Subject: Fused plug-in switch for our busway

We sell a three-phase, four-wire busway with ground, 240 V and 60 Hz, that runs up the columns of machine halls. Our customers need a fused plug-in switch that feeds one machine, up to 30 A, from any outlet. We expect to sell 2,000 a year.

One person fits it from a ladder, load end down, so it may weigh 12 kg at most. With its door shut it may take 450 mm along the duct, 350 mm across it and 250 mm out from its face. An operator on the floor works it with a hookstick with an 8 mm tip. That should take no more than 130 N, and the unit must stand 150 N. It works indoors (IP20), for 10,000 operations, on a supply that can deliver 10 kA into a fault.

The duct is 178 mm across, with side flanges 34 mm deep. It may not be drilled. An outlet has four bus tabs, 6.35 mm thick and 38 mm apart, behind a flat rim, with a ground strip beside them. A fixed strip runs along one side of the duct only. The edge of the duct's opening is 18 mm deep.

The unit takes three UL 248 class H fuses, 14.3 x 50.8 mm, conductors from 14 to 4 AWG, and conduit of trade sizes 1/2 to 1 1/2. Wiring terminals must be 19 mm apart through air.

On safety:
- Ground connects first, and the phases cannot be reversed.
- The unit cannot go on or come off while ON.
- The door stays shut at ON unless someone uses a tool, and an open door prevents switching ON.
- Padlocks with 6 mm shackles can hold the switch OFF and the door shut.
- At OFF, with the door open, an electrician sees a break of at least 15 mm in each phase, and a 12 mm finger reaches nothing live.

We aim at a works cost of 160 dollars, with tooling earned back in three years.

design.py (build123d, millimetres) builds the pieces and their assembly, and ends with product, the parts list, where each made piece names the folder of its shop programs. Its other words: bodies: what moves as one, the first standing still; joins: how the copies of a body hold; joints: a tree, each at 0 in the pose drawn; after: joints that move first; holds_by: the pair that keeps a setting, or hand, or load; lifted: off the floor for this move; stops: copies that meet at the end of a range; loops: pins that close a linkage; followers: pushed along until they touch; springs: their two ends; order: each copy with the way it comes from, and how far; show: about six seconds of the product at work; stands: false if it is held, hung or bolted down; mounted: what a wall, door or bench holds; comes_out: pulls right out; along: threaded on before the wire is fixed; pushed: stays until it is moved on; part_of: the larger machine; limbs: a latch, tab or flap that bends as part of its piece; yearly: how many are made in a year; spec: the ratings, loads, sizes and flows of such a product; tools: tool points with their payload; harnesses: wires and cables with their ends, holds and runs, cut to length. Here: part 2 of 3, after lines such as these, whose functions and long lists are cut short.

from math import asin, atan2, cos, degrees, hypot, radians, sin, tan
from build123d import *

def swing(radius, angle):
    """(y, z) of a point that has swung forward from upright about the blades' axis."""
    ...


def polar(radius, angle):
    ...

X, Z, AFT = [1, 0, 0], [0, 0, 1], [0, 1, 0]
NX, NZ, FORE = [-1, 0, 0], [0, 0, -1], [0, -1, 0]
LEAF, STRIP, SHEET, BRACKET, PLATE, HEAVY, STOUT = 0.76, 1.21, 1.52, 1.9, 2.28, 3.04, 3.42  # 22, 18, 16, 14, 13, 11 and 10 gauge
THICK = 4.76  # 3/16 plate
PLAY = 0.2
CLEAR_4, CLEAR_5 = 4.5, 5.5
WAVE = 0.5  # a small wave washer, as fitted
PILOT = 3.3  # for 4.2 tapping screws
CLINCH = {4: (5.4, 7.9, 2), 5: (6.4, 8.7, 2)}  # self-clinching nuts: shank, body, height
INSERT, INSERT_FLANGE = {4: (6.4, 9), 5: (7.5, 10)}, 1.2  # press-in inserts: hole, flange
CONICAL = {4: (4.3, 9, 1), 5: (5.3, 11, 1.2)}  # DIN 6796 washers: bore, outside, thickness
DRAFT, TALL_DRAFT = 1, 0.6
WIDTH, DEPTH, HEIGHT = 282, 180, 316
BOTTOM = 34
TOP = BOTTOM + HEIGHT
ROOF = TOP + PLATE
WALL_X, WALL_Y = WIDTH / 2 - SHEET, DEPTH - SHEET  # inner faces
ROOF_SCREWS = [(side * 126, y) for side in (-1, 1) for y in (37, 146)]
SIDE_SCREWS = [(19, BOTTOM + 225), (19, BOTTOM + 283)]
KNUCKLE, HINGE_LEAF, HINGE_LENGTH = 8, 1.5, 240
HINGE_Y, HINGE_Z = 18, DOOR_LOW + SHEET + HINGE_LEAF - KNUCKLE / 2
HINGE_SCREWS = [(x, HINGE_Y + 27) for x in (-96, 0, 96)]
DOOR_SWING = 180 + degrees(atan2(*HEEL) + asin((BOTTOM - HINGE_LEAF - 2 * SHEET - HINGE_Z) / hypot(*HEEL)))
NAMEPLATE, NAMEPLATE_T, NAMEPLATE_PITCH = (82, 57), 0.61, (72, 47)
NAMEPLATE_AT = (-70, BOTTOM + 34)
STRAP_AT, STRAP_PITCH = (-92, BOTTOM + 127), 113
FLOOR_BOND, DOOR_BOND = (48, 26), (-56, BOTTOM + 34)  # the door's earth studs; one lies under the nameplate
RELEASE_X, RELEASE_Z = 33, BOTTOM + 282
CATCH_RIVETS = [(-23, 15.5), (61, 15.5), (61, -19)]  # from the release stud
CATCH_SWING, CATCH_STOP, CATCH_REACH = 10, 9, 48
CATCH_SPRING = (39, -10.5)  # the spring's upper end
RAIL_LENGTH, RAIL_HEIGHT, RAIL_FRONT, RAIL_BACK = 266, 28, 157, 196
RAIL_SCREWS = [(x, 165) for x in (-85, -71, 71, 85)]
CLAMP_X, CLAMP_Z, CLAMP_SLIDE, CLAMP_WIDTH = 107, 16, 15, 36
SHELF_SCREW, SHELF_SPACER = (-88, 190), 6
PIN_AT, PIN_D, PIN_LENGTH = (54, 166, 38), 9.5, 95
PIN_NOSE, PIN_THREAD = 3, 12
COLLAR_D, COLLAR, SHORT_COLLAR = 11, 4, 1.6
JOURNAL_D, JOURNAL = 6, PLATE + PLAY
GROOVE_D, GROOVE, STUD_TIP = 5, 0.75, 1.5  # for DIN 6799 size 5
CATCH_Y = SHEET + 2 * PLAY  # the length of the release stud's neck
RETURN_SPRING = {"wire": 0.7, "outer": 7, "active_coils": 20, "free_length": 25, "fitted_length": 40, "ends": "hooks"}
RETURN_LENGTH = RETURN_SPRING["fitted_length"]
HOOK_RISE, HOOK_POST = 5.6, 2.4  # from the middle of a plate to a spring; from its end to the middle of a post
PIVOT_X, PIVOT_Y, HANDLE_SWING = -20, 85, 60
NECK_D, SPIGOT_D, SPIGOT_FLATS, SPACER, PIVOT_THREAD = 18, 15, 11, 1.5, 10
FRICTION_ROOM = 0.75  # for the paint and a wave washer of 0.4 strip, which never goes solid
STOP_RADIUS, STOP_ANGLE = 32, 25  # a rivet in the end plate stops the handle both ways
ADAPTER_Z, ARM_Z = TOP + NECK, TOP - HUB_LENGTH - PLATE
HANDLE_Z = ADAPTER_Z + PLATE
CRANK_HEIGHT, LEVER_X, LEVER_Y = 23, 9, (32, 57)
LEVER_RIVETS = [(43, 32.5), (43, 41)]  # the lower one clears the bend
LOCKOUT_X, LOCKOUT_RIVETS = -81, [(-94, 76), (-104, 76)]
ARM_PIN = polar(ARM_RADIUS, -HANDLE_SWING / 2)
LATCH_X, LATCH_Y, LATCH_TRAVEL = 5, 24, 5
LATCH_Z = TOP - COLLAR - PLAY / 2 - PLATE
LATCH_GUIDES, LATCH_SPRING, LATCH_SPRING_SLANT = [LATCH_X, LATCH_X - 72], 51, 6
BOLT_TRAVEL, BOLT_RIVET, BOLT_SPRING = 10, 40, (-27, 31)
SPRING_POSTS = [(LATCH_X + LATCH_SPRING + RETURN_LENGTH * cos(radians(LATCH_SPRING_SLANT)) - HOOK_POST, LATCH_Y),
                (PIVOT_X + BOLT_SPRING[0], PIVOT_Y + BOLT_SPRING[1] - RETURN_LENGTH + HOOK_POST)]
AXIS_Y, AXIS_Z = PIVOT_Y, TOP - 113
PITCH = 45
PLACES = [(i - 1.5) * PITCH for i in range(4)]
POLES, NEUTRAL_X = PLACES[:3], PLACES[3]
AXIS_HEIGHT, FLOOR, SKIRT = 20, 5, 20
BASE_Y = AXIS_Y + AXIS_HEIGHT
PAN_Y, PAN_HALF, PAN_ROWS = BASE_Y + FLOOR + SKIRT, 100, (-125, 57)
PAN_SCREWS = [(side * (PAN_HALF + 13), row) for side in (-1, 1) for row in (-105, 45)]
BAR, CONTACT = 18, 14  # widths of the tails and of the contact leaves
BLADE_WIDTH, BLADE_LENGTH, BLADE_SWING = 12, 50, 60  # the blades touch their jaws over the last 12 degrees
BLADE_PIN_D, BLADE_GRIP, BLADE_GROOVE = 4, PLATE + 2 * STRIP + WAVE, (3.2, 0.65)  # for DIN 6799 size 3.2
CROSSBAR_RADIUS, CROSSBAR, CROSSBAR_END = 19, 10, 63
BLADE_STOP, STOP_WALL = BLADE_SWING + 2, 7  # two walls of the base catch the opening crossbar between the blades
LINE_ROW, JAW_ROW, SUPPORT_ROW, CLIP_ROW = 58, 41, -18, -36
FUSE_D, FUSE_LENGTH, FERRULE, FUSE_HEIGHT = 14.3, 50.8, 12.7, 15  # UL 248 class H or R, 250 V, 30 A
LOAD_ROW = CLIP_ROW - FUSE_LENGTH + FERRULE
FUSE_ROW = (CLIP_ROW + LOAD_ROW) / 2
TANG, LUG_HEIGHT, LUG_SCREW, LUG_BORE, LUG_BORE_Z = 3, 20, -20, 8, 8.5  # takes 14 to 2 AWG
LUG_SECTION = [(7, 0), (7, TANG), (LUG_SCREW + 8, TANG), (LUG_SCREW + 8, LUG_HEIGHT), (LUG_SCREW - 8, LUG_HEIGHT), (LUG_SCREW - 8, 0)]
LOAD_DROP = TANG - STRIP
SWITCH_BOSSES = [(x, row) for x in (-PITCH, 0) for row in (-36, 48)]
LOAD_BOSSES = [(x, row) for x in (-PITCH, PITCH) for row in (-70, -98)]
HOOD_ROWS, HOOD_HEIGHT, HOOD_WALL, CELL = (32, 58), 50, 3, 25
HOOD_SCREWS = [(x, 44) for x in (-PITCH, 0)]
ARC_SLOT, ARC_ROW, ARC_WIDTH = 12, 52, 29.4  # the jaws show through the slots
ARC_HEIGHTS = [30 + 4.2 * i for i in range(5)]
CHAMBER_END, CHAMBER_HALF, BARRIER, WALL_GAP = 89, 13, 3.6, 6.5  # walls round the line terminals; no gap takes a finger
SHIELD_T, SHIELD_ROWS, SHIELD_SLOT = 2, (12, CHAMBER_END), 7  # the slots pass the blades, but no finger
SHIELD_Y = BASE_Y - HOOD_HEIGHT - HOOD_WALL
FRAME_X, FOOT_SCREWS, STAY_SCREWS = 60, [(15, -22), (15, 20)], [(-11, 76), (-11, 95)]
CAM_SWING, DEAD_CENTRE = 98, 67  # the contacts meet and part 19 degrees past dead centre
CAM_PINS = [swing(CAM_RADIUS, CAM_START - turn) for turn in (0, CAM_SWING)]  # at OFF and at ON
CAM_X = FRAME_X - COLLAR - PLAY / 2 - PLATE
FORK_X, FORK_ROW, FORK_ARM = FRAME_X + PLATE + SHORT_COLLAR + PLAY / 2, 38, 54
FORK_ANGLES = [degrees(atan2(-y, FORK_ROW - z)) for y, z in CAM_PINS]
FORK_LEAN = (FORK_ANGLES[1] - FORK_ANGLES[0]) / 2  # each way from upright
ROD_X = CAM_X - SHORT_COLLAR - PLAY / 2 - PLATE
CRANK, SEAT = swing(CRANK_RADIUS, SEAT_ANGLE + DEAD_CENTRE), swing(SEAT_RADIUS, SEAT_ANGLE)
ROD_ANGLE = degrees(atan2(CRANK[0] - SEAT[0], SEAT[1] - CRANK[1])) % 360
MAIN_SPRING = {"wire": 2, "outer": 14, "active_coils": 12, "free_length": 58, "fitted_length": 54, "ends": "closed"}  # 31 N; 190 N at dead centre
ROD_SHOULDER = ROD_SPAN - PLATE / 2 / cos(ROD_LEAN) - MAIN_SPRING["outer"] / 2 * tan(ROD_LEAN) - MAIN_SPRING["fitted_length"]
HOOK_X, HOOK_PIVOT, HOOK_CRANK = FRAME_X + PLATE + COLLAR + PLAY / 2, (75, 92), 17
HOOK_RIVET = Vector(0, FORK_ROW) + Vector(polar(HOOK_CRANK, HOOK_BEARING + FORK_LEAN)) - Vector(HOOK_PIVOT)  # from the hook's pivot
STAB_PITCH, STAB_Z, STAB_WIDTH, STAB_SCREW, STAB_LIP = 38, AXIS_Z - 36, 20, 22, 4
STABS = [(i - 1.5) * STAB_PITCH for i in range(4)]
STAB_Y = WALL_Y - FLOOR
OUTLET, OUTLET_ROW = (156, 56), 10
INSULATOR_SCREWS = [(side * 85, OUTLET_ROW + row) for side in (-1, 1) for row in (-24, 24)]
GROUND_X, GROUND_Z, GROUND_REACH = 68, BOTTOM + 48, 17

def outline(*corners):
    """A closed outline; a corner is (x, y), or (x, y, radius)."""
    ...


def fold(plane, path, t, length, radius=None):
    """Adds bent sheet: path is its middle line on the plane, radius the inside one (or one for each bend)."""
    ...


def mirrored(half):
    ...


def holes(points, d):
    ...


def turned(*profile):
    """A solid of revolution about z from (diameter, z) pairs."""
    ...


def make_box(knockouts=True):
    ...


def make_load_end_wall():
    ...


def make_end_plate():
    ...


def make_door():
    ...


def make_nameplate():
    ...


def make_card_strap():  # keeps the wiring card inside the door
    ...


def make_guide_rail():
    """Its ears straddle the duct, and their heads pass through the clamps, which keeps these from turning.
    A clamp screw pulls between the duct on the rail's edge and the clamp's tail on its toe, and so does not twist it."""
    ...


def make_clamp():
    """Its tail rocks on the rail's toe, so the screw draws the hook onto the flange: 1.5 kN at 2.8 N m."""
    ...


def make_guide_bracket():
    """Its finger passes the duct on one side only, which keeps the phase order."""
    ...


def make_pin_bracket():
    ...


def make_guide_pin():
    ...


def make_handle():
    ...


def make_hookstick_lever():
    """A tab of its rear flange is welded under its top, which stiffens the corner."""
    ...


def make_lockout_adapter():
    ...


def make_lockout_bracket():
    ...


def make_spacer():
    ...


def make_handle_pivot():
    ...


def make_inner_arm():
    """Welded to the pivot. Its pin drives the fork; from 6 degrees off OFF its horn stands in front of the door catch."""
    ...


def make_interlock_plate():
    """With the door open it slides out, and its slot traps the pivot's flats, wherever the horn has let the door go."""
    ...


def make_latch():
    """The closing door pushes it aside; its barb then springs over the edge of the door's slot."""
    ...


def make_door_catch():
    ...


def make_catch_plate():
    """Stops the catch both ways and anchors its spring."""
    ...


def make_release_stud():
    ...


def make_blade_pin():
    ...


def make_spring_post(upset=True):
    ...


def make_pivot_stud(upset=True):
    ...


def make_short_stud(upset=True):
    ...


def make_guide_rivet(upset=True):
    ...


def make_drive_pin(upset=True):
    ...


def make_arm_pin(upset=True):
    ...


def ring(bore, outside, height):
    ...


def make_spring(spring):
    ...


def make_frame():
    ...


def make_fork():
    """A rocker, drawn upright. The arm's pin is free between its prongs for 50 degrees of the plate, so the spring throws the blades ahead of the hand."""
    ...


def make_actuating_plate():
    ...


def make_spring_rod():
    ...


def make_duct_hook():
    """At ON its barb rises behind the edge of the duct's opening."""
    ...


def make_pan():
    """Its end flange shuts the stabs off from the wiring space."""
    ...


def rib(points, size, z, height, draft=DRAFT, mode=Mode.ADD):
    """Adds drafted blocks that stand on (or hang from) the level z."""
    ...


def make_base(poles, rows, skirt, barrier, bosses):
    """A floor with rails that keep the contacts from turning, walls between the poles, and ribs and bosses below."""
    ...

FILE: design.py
def make_switch_base():
    """With hood and shield, its walls shut in the jaws and line terminals, which stay live at OFF; slots pass the blades and leads."""
    (low, high), middle, half = HOOD_ROWS, POLES[1], PITCH + CHAMBER_HALF
    start, end, wall = high + HOOD_WALL + 0.4, LINE_ROW + 11, HOOD_HEIGHT - 1
    chambers = (start + CHAMBER_END - 0.5) / 2
    heel, catch, between = CLIP_ROW - 13, AXIS_HEIGHT + CROSSBAR_RADIUS, [x + PITCH / 2 for x in POLES[:-1]]
    face = catch * tan(radians(TALL_DRAFT))
    with BuildPart() as base:
        add(make_base(POLES, (CLIP_ROW - 14, end), SKIRT, 9, SWITCH_BOSSES))
        rib([(middle, CHAMBER_END - 12)], (2 * half + 1, 25), -FLOOR, FLOOR)
        rib([(middle, end - 3.2)], (3 * PITCH - 2, 4), -FLOOR, -SKIRT)
        rib([(x, (heel + face) / 2) for x in between], (STOP_WALL, face - heel), 0, catch + 2, TALL_DRAFT)
        fillet([base.edges().filter_by(Axis.X).sort_by_distance((x, face, AXIS_HEIGHT / 2))[0] for x in between], 10)
        rib(HOOD_SCREWS, (9, high - low), 0, HOOD_HEIGHT, TALL_DRAFT)
        rib([(middle, low - 0.1 - BARRIER / 2)], (2 * PITCH + CELL + 16, BARRIER), 0, wall, TALL_DRAFT)
        rib([(middle, CHAMBER_END - BARRIER / 2)], (2 * half, BARRIER), 0, wall, TALL_DRAFT)
        rib([(middle + side * x, chambers) for side in (-1, 1) for x in (PITCH / 2, half - BARRIER / 2 - 0.2)], (BARRIER, CHAMBER_END - 0.5 - start), 0, wall, TALL_DRAFT)
        rib([(x, low - 2) for x in POLES], (WALL_GAP + 0.5, 8), wall, -wall, TALL_DRAFT, Mode.SUBTRACT)
        rib([(x, CHAMBER_END - 5) for x in POLES], (WALL_GAP + 1, 22), wall, -wall - FLOOR, TALL_DRAFT, Mode.SUBTRACT)
        rib(HOOD_SCREWS, 2.9, HOOD_HEIGHT, -12.5, TALL_DRAFT, Mode.SUBTRACT)
        with Locations(*[(x, row) for x in POLES for row in (LINE_ROW, SUPPORT_ROW)]):
            Hole(INSERT[5][0] / 2)
        with Locations(*[(x, CLIP_ROW) for x in POLES]):
            Hole(INSERT[4][0] / 2)
    return base.part


def make_load_base():
    with BuildPart() as base:
        add(make_base(PLACES, (LOAD_ROW - 34, LOAD_ROW + 14), SKIRT - LOAD_DROP, 25, LOAD_BOSSES))
        rib([(x + side * (BAR / 2 + 1.6), LOAD_ROW + 9) for x in POLES for side in (-1, 1)], (2.4, 7), 3, 2.5)  # for the fuse clips' tails
        with Locations(*[(x, LOAD_ROW) for x in POLES]):
            Hole(INSERT[4][0] / 2)
        with Locations((NEUTRAL_X, LOAD_ROW)):
            Hole(INSERT[5][0] / 2)
    return base.part


def make_arc_hood(drilled=True):
    low, high = HOOD_ROWS
    roof, front = Plane.XZ.offset(-high), HOOD_HEIGHT + HOOD_WALL
    middle, width = POLES[1], 2 * PITCH + CELL + 10
    with BuildPart() as hood:
        with BuildSketch(roof):
            with Locations((middle, front - HOOD_WALL / 2)):
                Rectangle(width, HOOD_WALL)
            with Locations(*[(x, 4) for x in POLES]):
                Rectangle(CELL + 10, front - 4, align=(Align.CENTER, Align.MIN))
                Rectangle(CELL, HOOD_HEIGHT - 4, align=(Align.CENTER, Align.MIN), mode=Mode.SUBTRACT)
            with Locations(*[(x, z) for x in POLES for z in ARC_HEIGHTS]):
                Rectangle(ARC_WIDTH + PLAY, SHEET + PLAY, mode=Mode.SUBTRACT)
        extrude(amount=high - low, taper=TALL_DRAFT)
        with BuildSketch(roof):
            with Locations((middle, front - 14)):
                Rectangle(width, 28)
            with Locations(*[(x, ARC_HEIGHTS[2]) for x in POLES]):  # vents
                Rectangle(16, 15, mode=Mode.SUBTRACT)
        extrude(amount=-HOOD_WALL, taper=DRAFT)
        with BuildSketch(Plane.XY.offset(HOOD_HEIGHT - 1)):
            with Locations(*[(x, low) for x in POLES]):
                Trapezoid(ARC_SLOT + 1, ARC_ROW - low, 90 - DRAFT, align=(Align.CENTER, Align.MIN))
        extrude(amount=HOOD_WALL + 2, mode=Mode.SUBTRACT)
        if drilled:
            with Locations(*HOOD_SCREWS):
                Hole(2)
    return hood.part


def make_arc_plate():
    length, half, gap = HOOD_ROWS[1] - HOOD_ROWS[0], ARC_WIDTH / 2, ARC_SLOT / 2
    with BuildPart() as plate:
        with BuildSketch():
            add(outline((-half, 0, 1), (-gap - 3, 0, 1), (-gap, 6, 3), (-gap, ARC_ROW - HOOD_ROWS[0], 2), (gap, ARC_ROW - HOOD_ROWS[0], 2),
                        (gap, 6, 3), (gap + 3, 0, 1), (half, 0, 1), (half, length, 1), (-half, length, 1)))
        extrude(amount=SHEET)
    return plate.part


def make_contact(half, width, tail, screws, t=STRIP):
    """A U of spring strip with a flat tail; it has no steel backing spring."""
    side, neck = (1 if tail > 0 else -1), BAR / 2 - 3 * t
    with BuildPart() as contact:
        fold(Plane.XZ.offset(-width / 2), mirrored([(BAR / 2 - t / 2, t / 2), *half]), t, width, 2 * t)
        with BuildSketch():
            start, shoulder = side * width / 2, side * (width / 2 + 2)
            add(outline((-neck, start), (neck, start), (neck, shoulder), (BAR / 2, shoulder, 1), (BAR / 2, tail, 2),
                        (-BAR / 2, tail, 2), (-BAR / 2, shoulder, 1), (-neck, shoulder)))
            for y, d in screws:
                holes([(0, y)], d)
        extrude(amount=t)
    return contact.part


def make_jaw():
    """The blade spreads each leaf by 0.4, which gives 16 N."""
    half = [(BAR / 2 - STRIP / 2, 6), (0.81, AXIS_HEIGHT), (4.2, AXIS_HEIGHT + 4.5)]
    return make_contact(half, CONTACT, LINE_ROW - JAW_ROW + 9, [(LINE_ROW - JAW_ROW, CLEAR_5)])


def make_blade_support():
    """Its cheeks are formed closer than the blade, and press it with 17 N; a wave washer on the pin backs them."""
    cheek = (PLATE + STRIP) / 2
    half = [(BAR / 2 - STRIP / 2, 6.2), (cheek, 12.5), (cheek, AXIS_HEIGHT + 7)]
    with BuildPart() as support:
        add(make_contact(half, CONTACT, CLIP_ROW - 8, [(SUPPORT_ROW, CLEAR_5), (CLIP_ROW, CLEAR_4)]))
        with Locations(Plane.YZ), Locations((0, AXIS_HEIGHT)):
            Hole((4 + PLAY) / 2)
    return support.part


def make_stab():
    """The bus tab spreads each leaf by 2.4, which gives 22 N."""
    half = [(BAR / 2 - STRIP / 2, 19), (1.1, 41), (5.5, 48)]
    return make_contact(half, STAB_WIDTH, STAB_SCREW + 9, [(STAB_SCREW, CLEAR_5)])


def make_blade(pierced=True):
    half = BLADE_WIDTH / 2
    with BuildPart() as blade:
        with BuildSketch(Plane.YZ):
            Circle(half)
            add(outline((-half, 0), (half, 0), (half, BLADE_LENGTH, 2), (-half, BLADE_LENGTH, 2)))
            holes([(0, CROSSBAR_RADIUS)], 3)  # keys the crossbar
            if pierced:
                holes([(0, 0)], 4 + PLAY)
        extrude(amount=PLATE / 2, both=True)
    return blade.part


def make_crossbar(blades=True):
    left, right, half = POLES[0] - 10, POLES[2] + 10, BLADE_WIDTH / 2 + 3.5
    with BuildPart() as crossbar:
        with BuildSketch(Plane.XY.offset(CROSSBAR_RADIUS)):
            add(outline((left, -half, 2), (right, -half, 2), (right + 12, -CROSSBAR / 2), (CROSSBAR_END, -CROSSBAR / 2, 1),
                        (CROSSBAR_END, CROSSBAR / 2, 1), (right + 12, CROSSBAR / 2), (right, half, 2), (left, half, 2)))
        extrude(amount=CROSSBAR / 2, both=True, taper=DRAFT)
        split(bisect_by=Plane((0, 0, 0), z_dir=(0, *swing(1, -BLADE_STOP))))  # this bevel lands flat on the base's walls
        if blades:
            with Locations(*[(x, 0, 0) for x in POLES]):
                add(make_blade(), mode=Mode.SUBTRACT)
    return crossbar.part


def make_fuse_clip():
    """Grips a 14.3 ferrule (UL 248, 250 V, 30 A; holder 14x51) between 20 degrees below its middle and 26 above."""
    below, above, radius, centre = -20, 26, (FUSE_D + LEAF) / 2, Vector(0, FUSE_HEIGHT)
    knee = centre + Vector(polar(radius, below)) + Vector(polar(2.2, below - 90))
    belly = centre + Vector(polar(radius / cos(radians(above - below) / 2), (above + below) / 2))
    lip = centre + Vector(polar(radius, above)) + Vector(polar(2.2, above + 90))
    half = [(knee.X, LEAF / 2), *[(p.X, p.Y) for p in (knee, belly, lip, lip + Vector(polar(4.5, 58)))]]
    radii, stop = [2 * LEAF, 2 * LEAF, FUSE_D / 2, 2 * LEAF], FERRULE / 2 + 1 + LEAF / 2
    with BuildPart() as clip:
        fold(Plane.XZ.offset(-5), mirrored(half), LEAF, 10, radii[::-1] + radii)
        fold(Plane.YZ.offset(-3.5), [(0, LEAF / 2), (stop, LEAF / 2), (stop, FUSE_HEIGHT - 2)], LEAF, 7, 3 * LEAF)
        with BuildSketch():  # the tail lies between the base's rails, and keeps the clip from turning
            add(outline((-3.5, -5), (-3.5, -7), (-BAR / 2, -7, 0.8), (-BAR / 2, -11, 0.8), (BAR / 2, -11, 0.8), (BAR / 2, -7, 0.8), (3.5, -7), (3.5, -5)))
        extrude(amount=LEAF)
        Hole(CLEAR_4 / 2)
    return clip.part


def make_lug():
    with BuildPart() as lug:
        with BuildSketch(Plane.YZ):
            add(outline(*LUG_SECTION))
        extrude(amount=BAR / 2, both=True)
        Hole(CLEAR_5 / 2)
        with Locations(Plane.XZ), Locations((0, LUG_BORE_Z)):
            Hole(LUG_BORE / 2)
        with Locations((0, LUG_SCREW, LUG_HEIGHT)):
            Hole(3, LUG_HEIGHT - LUG_BORE_Z)  # M6: narrower than the bore, so that it reaches the thinnest wire
    return lug.part


def stab_windows():
    """Long enough for a stab to go in and slide under its lip."""
    with BuildPart() as windows:
        rib([(x, STAB_LIP / 2) for x in STABS], (BAR + 0.8, STAB_WIDTH + STAB_LIP + 1.2), 0, FLOOR + STRIP + 0.1)
    return windows.part


def make_stab_insulator():
    """Its rim seats on the duct's outlet; lips back the stabs against the thrust of the bus tabs."""
    reach = 27
    with BuildPart() as insulator:
        rib([(0, OUTLET_ROW)], (OUTLET[0] + 28, OUTLET[1] + 14), 0, FLOOR)
        rib([(0, OUTLET_ROW)], OUTLET, 0, -reach)
        rib([(x, OUTLET_ROW) for x in STABS], (STAB_PITCH - 3, OUTLET[1] - 7), -reach, reach, mode=Mode.SUBTRACT)
        rib([(x + STAB_PITCH / 2, OUTLET_ROW) for x in STABS[:-1]], (4, OUTLET[1] + 10), FLOOR, 15)
        rib([(x, -STAB_WIDTH / 2 - 0.5) for x in STABS], (14, 2 * STAB_LIP + 1), FLOOR, 5.5)
        rib(INSULATOR_SCREWS, 11, FLOOR, 11)
        rib(INSULATOR_SCREWS, PILOT + 0.2, 0, 13, TALL_DRAFT, Mode.SUBTRACT)
        add(stab_windows(), mode=Mode.SUBTRACT)
        with Locations(*[(x, STAB_SCREW) for x in STABS]):
            Hole(INSERT[5][0] / 2)
    return insulator.part


def make_ground_stab():
    """Longer than the phase stabs, so that it makes first and breaks last. Two ears keep the earth lug from turning."""
    x = GROUND_REACH
    with BuildPart() as stab:
        fold(Plane.XZ.offset(-BAR / 2), [(LUG_SCREW - 8, STRIP / 2), (x, STRIP / 2), (x, -24), (x + 3, -42), (x, -50)], STRIP, BAR, 2 * STRIP)
        fold(Plane.YZ.offset(LUG_SCREW - 6), mirrored([(BAR / 2 + 6.4, STRIP / 2), (BAR / 2 + 0.7, 8.7)]), STRIP, 14, 2 * STRIP)
        Hole(CLEAR_5 / 2)
    return stab.part


def make_line_shield():
    """Clear sheet, bent hot."""
    wall, (low, high) = SHIELD_T / 2 - WALL_X, SHIELD_ROWS
    with BuildPart() as shield:
        fold(Plane.XZ.offset(-high), [(wall, SHIELD_Y - 11), (wall, SHIELD_T / 2), (POLES[2] + CHAMBER_HALF - 1, SHIELD_T / 2)], SHIELD_T, high - low, 4)
        with BuildSketch():
            with Locations(*[(x, low) for x in POLES]):
                SlotOverall(2 * (ARC_ROW - low), SHIELD_SLOT, rotation=90)
            with Locations(*HOOD_SCREWS):
                Circle(2)
        extrude(amount=SHIELD_T, mode=Mode.SUBTRACT)
        with Locations(Plane.YZ), Locations(*[(z - AXIS_Z, SHIELD_Y - y) for y, z in SIDE_SCREWS]):
            Hole(CLEAR_4 / 2)
    return shield.part


# ---------------------------------------------------------------- bought parts
PAN_HEADS = {3.5: (6.6, 2.9), 4: (8, 3.1), 4.2: (8, 3.5), 5: (9.5, 3.7), 6: (12, 4.6)}
NUTS = {4: (7, 3.2), 6: (10, 5.2)}


def make_screw(d, length):
    head, high = PAN_HEADS[d]
    tip = (0.2 * d, 0.8 * d) if d % 1 else (0.8 * d, 0.5)  # tapping screws are pointed
    with BuildPart() as screw:
        add(turned((0, -length), (tip[0], -length), (d, tip[1] - length), (d, 0), (head, 0), (head, high), (0, high)))
        fillet(screw.edges().sort_by(Axis.Z)[-1], 0.5 * high)
        with Locations((0, 0, high)), PolarLocations(0, 2, angular_range=180):
            Box(0.55 * head, 0.2 * d, high, mode=Mode.SUBTRACT)
    return screw.part


def make_nut(d, insert=0):
    with BuildPart() as nut:
        with BuildSketch():
            RegularPolygon(NUTS[d][0] / 2, 6, major_radius=False)
            holes([(0, 0)], d)
        extrude(amount=NUTS[d][1])
        if insert:
            add(ring(d, 0.9 * NUTS[d][0], NUTS[d][1] + insert))
    return nut.part


def make_clinch_nut(d):
    shank, body, high = CLINCH[d]
    return turned((d, -0.9), (shank, -0.9), (shank, 0), (body, 0), (body, high), (d, high))


def make_rivet(d, grip):
    head, high = 1.75 * d, 0.6 * d
    with BuildPart() as rivet:
        add(turned((0, high), (head, high), (head, 0), (d, 0), (d, -grip), (head, -grip), (head, -grip - high), (0, -grip - high)))
        ends = rivet.edges().filter_by(GeomType.CIRCLE).sort_by(Axis.Z)
        fillet([ends[0], ends[-1]], 0.95 * high)
    return rivet.part


def make_e_clip(groove, outside, thickness):
    with BuildPart() as clip:
        add(ring(groove, outside, thickness))
        with Locations((5, 0)):
            Box(10, 0.82 * groove, 2, mode=Mode.SUBTRACT)
    return clip.part


def make_insert(d):
    hole, flange = INSERT[d]
    return turned((d, -INSERT_FLANGE), (flange, -INSERT_FLANGE), (flange, 0), (hole + 0.08, 0), (hole + 0.08, FLOOR), (d, FLOOR))


def make_set_screw():
    with BuildPart() as screw:
        add(turned((0, -12), (4.8, -12), (6, -11.4), (6, 0), (0, 0)))
        with BuildSketch():
            RegularPolygon(1.5, 6, major_radius=False)
        extrude(amount=-4.7, mode=Mode.SUBTRACT)
    return screw.part


def make_fuse():
    end, cap = FUSE_LENGTH / 2, FUSE_LENGTH / 2 - FERRULE
    return turned((0, -end), (FUSE_D, -end), (FUSE_D, -cap), (FUSE_D - 1, -cap), (FUSE_D - 1, cap), (FUSE_D, cap), (FUSE_D, end), (0, end))


def make_hinge_leaf(fixed):
    """One half of a stock hinge along x; the fixed half is cranked, and carries the pin."""
    knuckle, r, rise = HINGE_LENGTH / 5, KNUCKLE / 2, BOTTOM - HINGE_Z - HINGE_LEAF / 2
    path = [(0, 0), (0, rise), (35, rise)] if fixed else [(0, r - HINGE_LEAF / 2), (-14.5, r - HINGE_LEAF / 2)]
    with BuildPart() as leaf:
        fold(Plane.YZ.offset(-HINGE_LENGTH / 2), path, HINGE_LEAF, HINGE_LENGTH)
        Cylinder(r, HINGE_LENGTH, rotation=(0, 90, 0))
        with GridLocations(2 * knuckle, 0, 2 if fixed else 3, 1):
            Cylinder(r + 0.3, knuckle + PLAY, rotation=(0, 90, 0), mode=Mode.SUBTRACT)
        Cylinder(2.4 if fixed else 2.45, HINGE_LENGTH, rotation=(0, 90, 0), mode=Mode.ADD if fixed else Mode.SUBTRACT)
        if fixed:
            with Locations(*[(x, y - HINGE_Y) for x, y in HINGE_SCREWS]):
                Hole(CLEAR_4 / 2)
    return leaf.part


# ---------------------------------------------------------------- assembly
UP, DOWN, FRONT, BACK = Rot(0, 0, 0), Rot(0, 180, 0), Rot(90, 0, 0), Rot(90, 0, 0) * Rot(0, 180, 0)
RIGHT, LEFT = Rot(0, 90, 0), Rot(0, -90, 0)
RAILS = [Pos(0, 0, ROOF), Pos(0, 0, BOTTOM) * DOWN]
CLAMPS = [(side * (CLAMP_X + out), z, out) for z, out in ((ROOF + CLAMP_Z, 0), (BOTTOM - CLAMP_Z, CLAMP_SLIDE)) for side in (-1, 1)]
BONDS = [Pos(*FLOOR_BOND, BOTTOM), Pos(DOOR_BOND[0], 0, DOOR_BOND[1]) * BACK]
BOLT_Z = TOP - PLATE - PLAY / 2
RETURN_SPRINGS = [Pos(LATCH_X + LATCH_SPRING, LATCH_Y, LATCH_Z + PLATE / 2 - HOOK_RISE) * Rot(0, 90 - LATCH_SPRING_SLANT, 90),
                  Pos(PIVOT_X, PIVOT_Y, BOLT_Z + PLATE / 2 - HOOK_RISE) * Pos(BOLT_SPRING) * FRONT,
                  Pos(RELEASE_X + CATCH_SPRING[0], CATCH_Y + PLATE / 2 + HOOK_RISE, RELEASE_Z + CATCH_SPRING[1]) * DOWN]


def on_base(x, row, height=0):
    return Pos(x, BASE_Y - height, AXIS_Z + row) * FRONT


def on_axis(x, y=0, z=0):
    return Pos(x, AXIS_Y + y, AXIS_Z + z)


def on_pivot(z, x=0, y=0):
    return Pos(PIVOT_X + x, PIVOT_Y + y, z)


def on_hook_rivet(x):
    return on_axis(x, HOOK_PIVOT[0] + HOOK_RIVET.X, HOOK_PIVOT[1] + HOOK_RIVET.Y)


def on_door(x, z, y=0):
    return Pos(x, y, z) * FRONT


if __name__ == "__main__":
    rail, clamp, jaw, support, blade, clip, lug, stab = (make_guide_rail(), make_clamp(), make_jaw(), make_blade_support(),
                                                         make_blade(), make_fuse_clip(), make_lug(), make_stab())
    stud, short_stud, post, guide_rivet, blade_pin = make_pivot_stud(), make_short_stud(), make_spring_post(), make_guide_rivet(), make_blade_pin()
    return_spring, arc_plate, set_screw, fuse = make_spring(RETURN_SPRING), make_arc_plate(), make_set_screw(), make_fuse()
    e_clip, blade_clip = make_e_clip(GROOVE_D, 11, 0.7), make_e_clip(BLADE_GROOVE[0], 7, 0.6)
    short_screw, long_screw, rail_screw, hood_screw = make_screw(4.2, 9.5), make_screw(4.2, 13), make_screw(4.2, 16), make_screw(3.5, 16)
    flush_screw, stay_screw, cover_screw = make_screw(4, 6), make_screw(4, 8), make_screw(4, 10)
    clip_screw, terminal_screw, clamp_screw = make_screw(4, 12), make_screw(5, 12), make_screw(6, 30)
    spring_washer_4, spring_washer_6, washer = ring(4.3, 9, WAVE), ring(6.4, 12, WAVE), ring(6.4, 12, 1.6)
    conical_4, conical_5, insert_4, insert_5 = ring(*CONICAL[4]), ring(*CONICAL[5]), make_insert(4), make_insert(5)
    nut_4, lock_nut, clinch_nut = make_nut(4), make_nut(4, 1.8), make_clinch_nut(4)
    bond_stud = turned((0, 0), (4, 0), (4, 9.5), (3.1, 10), (0, 10))
    small_rivet, plate_rivet = make_rivet(2.5, NAMEPLATE_T + SHEET), make_rivet(3, SHEET + PLATE)
    lockout_rivet, lever_rivet = make_rivet(4, 2 * PLATE), make_rivet(4, PLATE + HEAVY)

    rotor, rod = Rot(BLADE_SWING, 0, 0), on_axis(ROD_X, *CRANK) * Rot(ROD_ANGLE, 0, 0)
    ground = Pos(GROUND_X, WALL_Y, GROUND_Z) * FRONT
    lugs = [*[on_base(x, LOAD_ROW, -LOAD_DROP) for x in PLACES], ground * Pos(0, 0, STRIP) * Rot(0, 0, -90)]
    studs = [on_axis(FRAME_X) * LEFT, on_axis(FRAME_X + PLATE, *HOOK_PIVOT) * RIGHT, *[Pos(x, LATCH_Y, TOP) * DOWN for x in LATCH_GUIDES]]
    short_studs = [on_axis(CAM_X, *CRANK) * LEFT, on_axis(FRAME_X + PLATE, 0, FORK_ROW) * RIGHT]
    blade_pins = [on_axis(x + BLADE_GRIP - PLATE / 2 - STRIP) * LEFT for x in POLES]
    pivot_top, pin_end = on_pivot(HANDLE_Z + HEAVY), RAILS[0] * Pos(PIN_AT) * Pos(STOUT, 0, 0) * RIGHT
    shelf = Pos(*SHELF_SCREW, ROOF + RAIL_HEIGHT)
    release = Pos(RELEASE_X, 0, RELEASE_Z) * BACK
    straps = [(STRAP_AT[0], STRAP_AT[1] + side * STRAP_PITCH / 2) for side in (-1, 1)]
    # Screwed joints: the face behind the floor or wall, and the grip; it leaves out the 1 mm of a lead's ring
    joints_4 = [*[(on_base(x, CLIP_ROW, -FLOOR), FLOOR + STRIP + LEAF) for x in POLES],
                *[(on_base(x, LOAD_ROW, -LOAD_DROP - FLOOR), FLOOR + TANG + LEAF) for x in POLES]]
    joints_5 = [*[(Pos(x, WALL_Y, STAB_Z + STAB_SCREW) * FRONT, FLOOR + STRIP) for x in STABS],
                *[(on_base(x, row, -FLOOR), FLOOR + STRIP) for row in (LINE_ROW, SUPPORT_ROW) for x in POLES],
                (on_base(NEUTRAL_X, LOAD_ROW, -LOAD_DROP - FLOOR), FLOOR + TANG), (ground * Pos(0, 0, -SHEET), SHEET + STRIP + TANG)]

    assembly = Compound(children=[
        Pos(0, 0, BOTTOM) * make_box(),  # Box-1
        Pos(0, 0, BOTTOM) * make_load_end_wall(),  # Load end wall-1
        Pos(0, 0, TOP) * make_end_plate(),  # End plate-1
        Pos(0, 0, 0) * make_door(),  # Door-1
        Pos(0, HINGE_Y, HINGE_Z) * make_hinge_leaf(True),  # Box hinge leaf-1
        Pos(0, HINGE_Y, HINGE_Z) * make_hinge_leaf(False),  # Door hinge leaf-1
        on_door(*NAMEPLATE_AT) * make_nameplate(),  # Nameplate-1
        *[on_door(*NAMEPLATE_AT, -NAMEPLATE_T) * at * small_rivet for at in GridLocations(*NAMEPLATE_PITCH, 2, 2)],  # Nameplate rivet
        on_door(*STRAP_AT, SHEET) * DOWN * Rot(0, 0, 90) * make_card_strap(),  # Card strap-1
        Pos(RELEASE_X, CATCH_Y, RELEASE_Z) * make_door_catch(),  # Door catch-1
        Pos(RELEASE_X, SHEET, RELEASE_Z) * make_catch_plate(),  # Catch plate-1
        *[on_door(RELEASE_X + x, RELEASE_Z + z) * plate_rivet for x, z in CATCH_RIVETS],  # Catch plate rivet
        release * make_release_stud(),  # Release stud-1
        *[at * bond_stud for at in BONDS],  # Bond stud
        *[at * Pos(0, 0, SHEET) * spring_washer_4 for at in BONDS],  # Bond washer
        *[at * Pos(0, 0, SHEET + 0.5) * nut_4 for at in BONDS],  # Bond nut
        *[at * rail for at in RAILS],  # Guide rail
        *[Pos(x, RAIL_BACK, z) * (UP if x > 0 else DOWN) * clamp for x, z, _ in CLAMPS],  # Clamp
        *[on_door(x, z, DEPTH - PLATE) * washer for x, z, _ in CLAMPS],  # Clamp washer
        *[on_door(x, z, DEPTH - PLATE - 1.6) * clamp_screw for x, z, _ in CLAMPS],  # Clamp screw
        Pos(0, 0, ROOF + PLATE) * make_guide_bracket(),  # Guide bracket-1
        shelf * ring(4.3, 10, SHELF_SPACER),  # Shelf spacer-1
        shelf * Pos(0, 0, SHELF_SPACER + BRACKET) * make_screw(4, 14),  # Shelf screw-1
        shelf * Pos(0, 0, -PLATE) * DOWN * clinch_nut,  # Shelf nut-1
        Pos(0, 0, ROOF) * make_pin_bracket(),  # Pin bracket-1
        RAILS[0] * Pos(PIN_AT) * LEFT * make_guide_pin(),  # Guide pin-1
        RAILS[0] * Pos(PIN_AT) * LEFT * ring(PIN_D - 0.3, 12.5, 7),  # Bumper-1
        pin_end * spring_washer_6,  # Pin washer-1
        pin_end * Pos(0, 0, WAVE) * Rot(0, 0, 30) * make_nut(6),  # Pin nut-1
        on_pivot(TOP) * make_handle_pivot(),  # Handle pivot-1
        on_pivot(ROOF) * make_spacer(),  # Spacer-1
        on_pivot(ROOF + SPACER) * ring(19, 28, FRICTION_ROOM),  # Friction washer-1
        on_pivot(ADAPTER_Z) * make_lockout_adapter(),  # Lockout adapter-1
        on_pivot(HANDLE_Z) * make_handle(),  # Handle-1
        on_pivot(HANDLE_Z) * make_hookstick_lever(),  # Hookstick lever-1
        *[on_pivot(HANDLE_Z + z, LEVER_X - PLATE, y) * LEFT * lever_rivet for y, z in LEVER_RIVETS],  # Lever rivet
        on_pivot(ARM_Z) * make_inner_arm(),  # Inner arm-1
        pivot_top * ring(6.4, 18, 1.6),  # Pivot washer-1
        pivot_top * Pos(0, 0, 1.6) * spring_washer_6,  # Pivot lock washer-1
        pivot_top * Pos(0, 0, 1.6 + WAVE) * make_screw(6, 10),  # Pivot screw-1
        Pos(0, 0, ROOF) * make_lockout_bracket(),  # Lockout bracket-1
        *[Pos(x, y, ROOF + PLATE) * lockout_rivet for x, y in LOCKOUT_RIVETS],  # Lockout rivet
        on_pivot(BOLT_Z) * make_interlock_plate(),  # Interlock plate-1
        Pos(LATCH_X, LATCH_Y, LATCH_Z) * make_latch(),  # Latch-1
        *[at * return_spring for at in RETURN_SPRINGS],  # Return spring
        *[Pos(x, y, TOP) * DOWN * post for x, y in SPRING_POSTS],  # Spring post
        *[at * stud for at in studs],  # Pivot stud
        *[at * short_stud for at in short_studs],  # Short stud
        *[at * Pos(0, 0, COLLAR + JOURNAL) * e_clip for at in studs],  # E-clip
        *[at * Pos(0, 0, SHORT_COLLAR + JOURNAL) * e_clip for at in short_studs],  # E-clip
        release * Pos(0, 0, CATCH_Y + JOURNAL) * e_clip,  # E-clip-7
        *[on_pivot(TOP, 0, y) * DOWN * guide_rivet for y in (-BOLT_RIVET, BOLT_RIVET)],  # Guide rivet
        on_pivot(ROOF, *polar(STOP_RADIUS, STOP_ANGLE)) * guide_rivet,  # Guide rivet-3
        on_hook_rivet(FORK_X + PLATE) * RIGHT * guide_rivet,  # Guide rivet-4
        on_pivot(ARM_Z, *ARM_PIN) * DOWN * make_arm_pin(),  # Arm pin-1
        on_axis(CAM_X + PLATE, *CAM_PINS[0]) * RIGHT * make_drive_pin(),  # Drive pin-1
        on_axis(FRAME_X) * make_frame(),  # Frame-1
        on_axis(FORK_X, 0, FORK_ROW) * Rot(FORK_LEAN, 0, 0) * make_fork(),  # Fork-1
        on_axis(CAM_X) * make_actuating_plate(),  # Actuating plate-1
        rod * make_spring_rod(),  # Spring rod-1
        rod * Pos(PLATE / 2, 0, ROD_SHOULDER) * make_spring(MAIN_SPRING),  # Main spring-1
        on_axis(HOOK_X, *HOOK_PIVOT) * make_duct_hook(),  # Duct hook-1
        on_base(0, 0, BASE_Y - PAN_Y) * make_pan(),  # Pan-1
        on_base(0, 0) * make_switch_base(),  # Switch base-1
        on_base(0, 0, -LOAD_DROP) * make_load_base(),  # Load base-1
        on_base(0, 0) * make_arc_hood(),  # Arc hood-1
        *[on_base(x, HOOD_ROWS[0], z - SHEET / 2) * arc_plate for x in POLES for z in ARC_HEIGHTS],  # Arc plate
        on_base(0, 0, BASE_Y - SHIELD_Y) * make_line_shield(),  # Line shield-1
        *[on_base(x, JAW_ROW) * jaw for x in POLES],  # Jaw
        *[on_base(x, 0) * support for x in POLES],  # Blade support
        *[on_axis(x) * rotor * blade for x in POLES],  # Blade
        *[at * blade_pin for at in blade_pins],  # Blade pin
        *[at * spring_washer_4 for at in blade_pins],  # Blade washer
        *[at * Pos(0, 0, BLADE_GRIP) * blade_clip for at in blade_pins],  # Blade clip
        on_axis(0) * rotor * make_crossbar(),  # Crossbar-1
        *[on_base(x, row, STRIP) * Rot(0, 0, turn) * clip for row, turn in ((CLIP_ROW, 0), (LOAD_ROW, 180)) for x in POLES],  # Fuse clip
        *[Pos(x, BASE_Y - STRIP - FUSE_HEIGHT, AXIS_Z + FUSE_ROW) * fuse for x in POLES],  # Fuse
        *[at * lug for at in lugs],  # Lug
        *[at * Pos(0, LUG_SCREW, LUG_HEIGHT + 2) * set_screw for at in lugs],  # Lug screw
        Pos(0, WALL_Y, STAB_Z) * FRONT * make_stab_insulator(),  # Stab insulator-1
        *[Pos(x, STAB_Y - STRIP, STAB_Z) * BACK * stab for x in STABS],  # Stab
        ground * make_ground_stab(),  # Ground stab-1
        *[at * insert_4 for at, _ in joints_4],  # Clip insert
        *[at * Pos(0, 0, grip) * conical_4 for at, grip in joints_4],  # Clip washer
        *[at * Pos(0, 0, grip + CONICAL[4][2]) * clip_screw for at, grip in joints_4],  # Clip screw
        *[at * insert_5 for at, _ in joints_5[:-1]],  # Terminal insert
        joints_5[-1][0] * DOWN * make_clinch_nut(5),  # Ground nut-1
        *[at * Pos(0, 0, grip) * conical_5 for at, grip in joints_5],  # Terminal washer
        *[at * Pos(0, 0, grip + CONICAL[5][2]) * terminal_screw for at, grip in joints_5],  # Terminal screw
        *[Pos(-WIDTH / 2, y, z) * LEFT * cover_screw for y, z in SIDE_SCREWS],  # Cover screw
        *[on_door(x, z) * cover_screw for x, z in straps],  # Cover screw
        *[Pos(SHIELD_T - WALL_X, y, z) * RIGHT * lock_nut for y, z in SIDE_SCREWS],  # Cover nut
        *[on_door(x, z, SHEET + LEAF) * DOWN * lock_nut for x, z in straps],  # Cover nut
        *[on_base(x, row, BASE_Y - SHIELD_Y + SHIELD_T) * hood_screw for x, row in HOOD_SCREWS],  # Hood screw
        *[Pos(x, y, ROOF) * short_screw for x, y in ROOF_SCREWS],  # End plate screw
        *[Pos(x, y, BOTTOM - HINGE_LEAF) * DOWN * flush_screw for x, y in HINGE_SCREWS],  # Hinge screw
        *[Pos(x, y, BOTTOM + SHEET) * clinch_nut for x, y in HINGE_SCREWS + RAIL_SCREWS],  # End wall nut
        *[Pos(x, DEPTH, AXIS_Z + row) * BACK * flush_screw for x, row in PAN_SCREWS],  # Pan screw
        *[Pos(x, WALL_Y - SHEET, AXIS_Z + row) * FRONT * clinch_nut for x, row in PAN_SCREWS],  # Pan nut
        *[Pos(FRAME_X + x, PAN_Y - PLATE, AXIS_Z + row) * FRONT * short_screw for x, row in FOOT_SCREWS],  # Frame screw
        *[Pos(FRAME_X + x, WALL_Y - PLATE, AXIS_Z + row) * FRONT * clinch_nut for x, row in STAY_SCREWS],  # Stay nut
        *[Pos(FRAME_X + x, DEPTH, AXIS_Z + row) * BACK * stay_screw for x, row in STAY_SCREWS],  # Stay screw
        *[Pos(x, y, ROOF + PLATE + (BRACKET if x < 0 else STOUT)) * rail_screw for x, y in RAIL_SCREWS],  # Rail screw
        *[RAILS[1] * Pos(x, y, PLATE) * flush_screw for x, y in RAIL_SCREWS],  # Lower rail screw
        *[Pos(x, PAN_Y + SHEET, AXIS_Z + row) * BACK * long_screw for x, row in SWITCH_BOSSES + LOAD_BOSSES],  # Base screw
        *[Pos(x, DEPTH, STAB_Z + row) * BACK * long_screw for x, row in INSULATOR_SCREWS],  # Insulator screw
    ])


# ---------------------------------------------------------------- product
def copies(name, first, last=None):
    """copies("Jaw", 3) is Jaw-1 to Jaw-3; copies("Jaw", 2, 3) is Jaw-2 and Jaw-3."""
    return [f"{name}-{i}" for i in (range(first, last + 1) if last else range(1, first + 1))]


def put(names, way=None, travel=30, **more):
    return {"put": [names] if isinstance(names, str) else names, **({"from": way, "travel": travel} if way else {}), **more}


def group(name, way, travel, *steps, **more):
    return [{"group": name, "steps": list(steps)}, put("@" + name, way, travel, **more)]


def screwed(kind, first, last):
    return [put(copies(f"{kind} washer", first, last), FORE), put(copies(f"{kind} screw", first, last), FORE)]


def made(material, finish, *names, **more):
    return {name: {"folder": name.lower().replace(" ", "_"), "material": material, "finish": finish, **more} for name in names}


def bought(what, *names, **more):
    return {name: {"bought": what, **more} for name in names}


def at(place):
    return list(place.position)


def stab_ring(i):
    return {"on": f"Terminal screw-{i + 1}", "by": "ring M5", "at": [STABS[i], STAB_Y - STRIP, STAB_Z + STAB_SCREW], "out": Z, "row": FORE}


def base_ring(screw, x, row, out):
    return {"on": screw, "by": "ring M5", "at": at(on_base(x, row, STRIP)), "out": out, "row": FORE, "after": "@chassis"}


def insert(d, name):
    thread = {"male": False, "d": d, "pitch": {4: 0.7, 5: 0.8}[d], "from": [0, 0, FLOOR], "to": [0, 0, -INSERT_FLANGE]}
    return bought(f"knurled flanged press-in insert for thermosets, M{d} x {FLOOR}", name, material="brass C360", finish="brass", threads=[thread])


AMPS, LOOP_Z = 30, AXIS_Z + LINE_ROW + 26
PAINT, ZINC, MOULDING = "#9da29e paint", "zinc steel", "#2b2b2b plastic"
LEAVES = [(i, name, side) for i in (1, 2, 3) for name, side in (("left", -1), ("right", 1))]
ROD_WAY = [0, *swing(1, ROD_ANGLE)]
ROD_PLACE = on_axis(ROD_X + PLATE / 2, *CRANK) * Rot(ROD_ANGLE, 0, 0)
ROD_TILT = {"at": at(on_axis(ROD_X + PLATE / 2, *SEAT)), "axis": [0, *swing(1, ROD_ANGLE + 90)], "angle": -3.5}  # lifts the rod's eye off its stud

product = {
    "name": "Fusible busway plug-in unit, 30 A, 240 V",
    "yearly": 2000,
    "pieces": {
        **made("steel DC01", PAINT, "Box", "Load end wall", "End plate", "Door"),
        **made("structural steel S355", PAINT, "Handle"),
        **made("steel DC01", ZINC, "Card strap", "Catch plate", "Pan", "Arc plate"),
        **made("mild steel S235", ZINC, "Guide rail", "Pin bracket", "Inner arm", "Latch", "Fork", "Actuating plate", "Spring rod", "Duct hook", "Handle pivot"),
        **made("mild steel S235", ZINC, "Clamp", threads=[{"male": False, "d": 6, "pitch": 1, "from": [0, 0, 0], "to": [0, THICK, 0]}]),
        **made("structural steel S355", ZINC, "Guide bracket", "Hookstick lever", "Lockout bracket", "Lockout adapter", "Interlock plate", "Door catch", "Frame"),
        **made("free-cutting steel 11SMnPb30", ZINC, "Release stud"),
        **made("free-cutting steel 11SMnPb30", ZINC, "Guide pin", threads=[{"male": True, "d": 6, "pitch": 1, "from": [0, 0, -2], "to": [0, 0, -PIN_THREAD]}]),
        **made("cold-heading steel C10C", ZINC, "Pivot stud", "Short stud", "Spring post", "Guide rivet", "Drive pin", "Arm pin", set=True),
        **made("cold-heading steel C10C", ZINC, "Blade pin"),
        **made("spring steel", "blackened steel", "Main spring", "Return spring"),
        **made("aluminium 5052-H32", "aluminium", "Nameplate"),
        **made("aluminium 6061-T6", "tin", "Lug"),
        **made("acetal (POM)", "black plastic", "Spacer"),
        **made("BMC", MOULDING, "Switch base", "Load base", "Stab insulator", "Arc hood", "Crossbar"),
        **made("PC V0", "clear", "Line shield"),
        **made("copper ETP", "silver", "Blade"),
        **made("phosphor bronze", "silver", "Fuse clip", flexible=True),
        **made("phosphor bronze", "silver", "Jaw", "Blade support", "Stab", "Ground stab"),
        **bought("cranked steel hinge 240 long, pin 4.8", "Box hinge leaf", "Door hinge leaf", material="steel DC01", finish=PAINT),
        # A fuse is a fibre tube of sand between brass ferrules
        **bought("cartridge fuse 14.3 x 50.8, class H, 250 V 30 A", "Fuse", material="brass C260", finish="brass", grams=16),
        **bought("rubber sleeve 9.2 x 12.5 x 7", "Bumper", material="rubber", finish="black rubber"),
        **bought("wave washer 19 x 28, strip 0.4, 1.05 high, 100 N at 0.6", "Friction washer", material="spring steel", finish="blackened steel"),
        **bought("single wave washer 4.3 x 9, strip 0.2, 0.8 high, 13 N at 0.5", "Blade washer", material="spring steel", finish=ZINC),
        **bought("conical spring washer DIN 6796 M4", "Clip washer", material="spring steel", finish=ZINC),
        **bought("conical spring washer DIN 6796 M5", "Terminal washer", material="spring steel", finish=ZINC),
        **insert(4, "Clip insert"), **insert(5, "Terminal insert"),
        **bought("steel spacer 4.3 x 10 x 6", "Shelf spacer", material="mild steel S235", finish=ZINC),
        **bought("large washer ISO 7093 M6", "Pivot washer", material="mild steel S235", finish=ZINC),
        **bought("TAPPING 4.2x9.5", "End plate screw", "Frame screw"),
        **bought("TAPPING 4.2x13", "Base screw", "Insulator screw"),
        **bought("TAPPING 4.2x16", "Rail screw"),
        **bought("TAPPING 3.5x16", "Hood screw"),
        **bought("ISO7045 M4x6", "Lower rail screw", "Hinge screw", "Pan screw"),  # no points stand in the wiring space
        **bought("ISO7045 M4x8", "Stay screw"),
        **bought("ISO7045 M4x10", "Cover screw"),
        **bought("ISO7045 M4x12", "Clip screw"),
        **bought("ISO7045 M4x14", "Shelf screw"),
        **bought("ISO7045 M5x12", "Terminal screw"),
        **bought("ISO7045 M6x10", "Pivot screw"),
        **bought("ISO7045 M6x30", "Clamp screw"),
        **bought("ISO4026 M6x12", "Lug screw"),
        **bought("ISO4032 M4", "Bond nut"),
        **bought("ISO4032 M6", "Pin nut"),
        **bought("ISO10511 M4", "Cover nut"),
        **bought("CLINCH M4", "Stay nut", "Shelf nut", "End wall nut", "Pan nut"),
        **bought("CLINCH M5", "Ground nut"),
        **bought("STUD M4x10", "Bond stud"),
        **bought("ISO7089 M6", "Clamp washer"),
        **bought("DIN137 M4", "Bond washer"),
        **bought("DIN137 M6", "Pivot lock washer", "Pin washer"),
        **bought("DIN6799 5", "E-clip"),
        **bought("DIN6799 3.2", "Blade clip"),
        **bought(f"RIVET 2.5x{NAMEPLATE_T + SHEET:g}", "Nameplate rivet"),
        **bought(f"RIVET 3x{SHEET + PLATE:g}", "Catch plate rivet"),
        **bought(f"RIVET 4x{2 * PLATE:g}", "Lockout rivet"),
        **bought(f"RIVET 4x{PLATE + HEAVY:g}", "Lever rivet"),
    },

    "bodies": {
        "box": ["Box-1"],
        "door": ["Door-1", "Door hinge leaf-1", "Nameplate-1", *copies("Nameplate rivet", 4), "Card strap-1", "Catch plate-1",
                 *copies("Catch plate rivet", 3), *copies("Cover screw", 3, 4), *copies("Cover nut", 3, 4), "Return spring-3",
                 "Bond stud-2", "Bond washer-2", "Bond nut-2"],
        "catch": ["Door catch-1", "Release stud-1", "E-clip-7"],
        "latch": ["Latch-1"],
        "interlock": ["Interlock plate-1"],
        "handle": ["Handle-1", "Hookstick lever-1", *copies("Lever rivet", 2), "Lockout adapter-1", "Handle pivot-1", "Inner arm-1",
                   "Arm pin-1", "Pivot washer-1", "Pivot lock washer-1", "Pivot screw-1"],
        "fork": ["Fork-1", "Guide rivet-4"],
        "cam": ["Actuating plate-1", "Drive pin-1", "Short stud-1", "E-clip-5"],
        "rod": ["Spring rod-1"],
        "hook": ["Duct hook-1"],
        "blades": ["Crossbar-1", *copies("Blade", 3)],
        **{f"clamp {i}": [f"Clamp-{i}", f"Clamp washer-{i}"] for i in range(1, 5)},
        **{f"clamp screw {i}": [f"Clamp screw-{i}"] for i in range(1, 5)},
    },
    "joins": [
        ["Load end wall-1", "Box-1", "weld"], ["Door hinge leaf-1", "Door-1", "weld"],  # spot welds
        ["Inner arm-1", "Handle pivot-1", "weld"],  # a fillet round the spigot
        *[[name, "End plate-1", "stake"] for name in copies("Pivot stud", 3, 4) + copies("Spring post", 2) + copies("Guide rivet", 3)],
        *[[name, "Actuating plate-1", "stake"] for name in ("Short stud-1", "Drive pin-1")],
        *[[name, "Frame-1", "stake"] for name in ("Pivot stud-1", "Pivot stud-2", "Short stud-2")],
        ["Guide rivet-4", "Fork-1", "stake"], ["Arm pin-1", "Inner arm-1", "stake"], ["Bumper-1", "Guide pin-1", "press"],
        *[[name, "Stab insulator-1", "press"] for name in copies("Terminal insert", 4)],
        *[[name, "Switch base-1", "press"] for name in copies("Terminal insert", 5, 10) + copies("Clip insert", 3)],
        *[[name, "Load base-1", "press"] for name in copies("Terminal insert", 11, 11) + copies("Clip insert", 4, 6)],
        # Nuts and studs are clinched: the sheet flows into their undercut
        *[[name, "Frame-1", "press"] for name in copies("Stay nut", 2)], *[[name, "Pan-1", "press"] for name in copies("Pan nut", 4)],
        *[[name, "Load end wall-1", "press"] for name in copies("End wall nut", 7)], ["Ground nut-1", "Box-1", "press"], ["Shelf nut-1", "Guide rail-1", "press"],
        ["Bond stud-1", "Load end wall-1", "press"], ["Bond stud-2", "Door-1", "press"],
        *[["Crossbar-1", name, "overmould"] for name in copies("Blade", 3)],
        *[[f"Fuse-{i % 3 + 1}", f"Fuse clip-{i + 1}", "snap"] for i in range(6)],
    ],
    "joints": [
        {"name": "handle", "type": "hinge", "on": "box", "moves": "handle", "at": at(on_pivot(TOP)), "axis": Z, "range": [0, HANDLE_SWING],
         "holds_by": ["Friction washer-1", "Lockout adapter-1"]},
        {"name": "fork", "type": "hinge", "on": "box", "moves": "fork", "at": at(on_axis(FORK_X, 0, FORK_ROW)), "axis": NX, "range": [0, 2 * FORK_LEAN]},
        {"name": "cam", "type": "hinge", "on": "box", "moves": "cam", "at": at(on_axis(CAM_X)), "axis": NX, "range": [0, CAM_SWING]},
        {"name": "rod", "type": "hinge", "on": "cam", "moves": "rod", "at": at(ROD_PLACE), "axis": X},
        {"name": "hook", "type": "hinge", "on": "box", "moves": "hook", "at": at(on_axis(HOOK_X, *HOOK_PIVOT)), "axis": X},
        {"name": "blades", "type": "hinge", "on": "box", "moves": "blades", "at": at(on_axis(POLES[1])), "axis": NX, "range": [0, BLADE_SWING],
         "holds_by": ["Blade support-1", "Blade-1"]},
        {"name": "latch", "type": "slide", "on": "box", "moves": "latch", "at": [LATCH_X, LATCH_Y, LATCH_Z], "axis": NX, "range": [0, LATCH_TRAVEL]},
        {"name": "door", "type": "hinge", "on": "box", "moves": "door", "at": [0, HINGE_Y, HINGE_Z], "axis": X, "range": [0, DOOR_SWING],
         "after": {"latch": LATCH_TRAVEL}, "holds_by": ["Latch-1", "Door-1"], "lifted": True},
        {"name": "release", "type": "hinge", "on": "door", "moves": "catch", "at": [RELEASE_X, 0, RELEASE_Z], "axis": FORE, "range": [0, CATCH_SWING]},
        {"name": "interlock", "type": "slide", "on": "box", "moves": "interlock", "at": at(on_pivot(TOP)), "axis": FORE, "range": [0, BOLT_TRAVEL]},
        *[{"name": f"clamp {i}", "type": "slide", "on": "box", "moves": f"clamp {i}", "at": [x, RAIL_BACK, z], "axis": X if x > 0 else NX,
           "range": [-out, CLAMP_SLIDE - out], "after": {f"clamp screw {i}": 360}, "holds_by": [f"Clamp-{i}", f"Guide rail-{(i + 1) // 2}"]}
          for i, (x, z, out) in enumerate(CLAMPS, 1)],
        *[{"name": f"clamp screw {i}", "type": "screw", "on": f"clamp {i}", "moves": f"clamp screw {i}", "at": [x, RAIL_BACK, z],
           "axis": FORE, "pitch": 1, "range": [0, 3600], "comes_out": True} for i, (x, z, out) in enumerate(CLAMPS, 1)],
    ],
    "loops": [
        {"between": ["fork", "cam"], "type": "slot", "at": at(on_axis(FORK_X + PLATE / 2, *CAM_PINS[0])), "axis": X, "along": [0, *swing(1, -FORK_ANGLES[0])]},
        {"between": ["rod", "box"], "type": "slot", "at": at(on_axis(ROD_X + PLATE / 2, *SEAT)), "axis": X, "along": ROD_WAY},
        {"between": ["hook", "fork"], "type": "slot", "at": at(on_hook_rivet(HOOK_X + PLATE / 2)), "axis": X, "along": [0, *HOOK_RIVET.normalized()][:3]},
    ],
    "followers": [  # the handle alone can push the fork to either end; past dead centre the spring throws it there first
        {"joint": "fork", "between": ["Fork-1", "Arm pin-1"], "pushed": True},
        {"joint": "blades", "between": ["Crossbar-1", "Actuating plate-1"], "pushed": True},
        {"joint": "interlock", "between": ["Interlock plate-1", "Door-1", "Handle pivot-1", "Guide rivet-1"], "toward": 1},
        *[{"joint": f"jaw {i} {name}", "between": [f"jaw {i} {name}", f"Blade-{i}"], "toward": -1} for i, name, _ in LEAVES],
    ],
    "stops": [
        *[{"joint": "handle", "at": end, "between": ["Lockout adapter-1", "Guide rivet-3"]} for end in (0, HANDLE_SWING)],
        *[{"joint": "latch", "at": end, "between": ["Latch-1", "Pivot stud-3"]} for end in (0, LATCH_TRAVEL)],
        *[{"joint": "release", "at": end, "between": ["Door catch-1", "Catch plate-1"]} for end in (0, CATCH_SWING)],
        {"joint": "door", "at": 0, "between": ["Door-1", "Box-1"]},
        {"joint": "door", "at": DOOR_SWING, "between": ["Door-1", "Box hinge leaf-1"]},  # in service the duct stops it first
        *[{"joint": f"clamp {i}", "at": end - out, "between": [f"Clamp screw-{i}", f"Guide rail-{(i + 1) // 2}"]}
          for i, (_, _, out) in enumerate(CLAMPS, 1) for end in (0, CLAMP_SLIDE)],
    ],
    "limbs": [{"name": f"jaw {i} {name}", "of": f"Jaw-{i}", "box": [[min(0, side * BAR), -CONTACT, 4], [max(0, side * BAR), CONTACT, 30]],
               "at": at(on_base(POLES[i - 1] + side * (BAR - STRIP) / 2, JAW_ROW, 4)), "axis": [0, 0, side], "range": [0, 2.5]} for i, name, side in LEAVES],
    "springs": [
        {"copy": "Main spring-1", "from": ["rod", at(ROD_PLACE * Pos(0, 0, ROD_SHOULDER))],
         "to": ["box", at(ROD_PLACE * Pos(0, 0, ROD_SHOULDER + MAIN_SPRING["fitted_length"]))]},
        *[{"copy": f"Return spring-{i}", "from": [moving, at(place)], "to": [fixed, at(place * Pos(0, 0, RETURN_LENGTH))]}
          for i, place, moving, fixed in zip((1, 2, 3), RETURN_SPRINGS, ("latch", "interlock", "catch"), ("box", "box", "door"))],
    ],
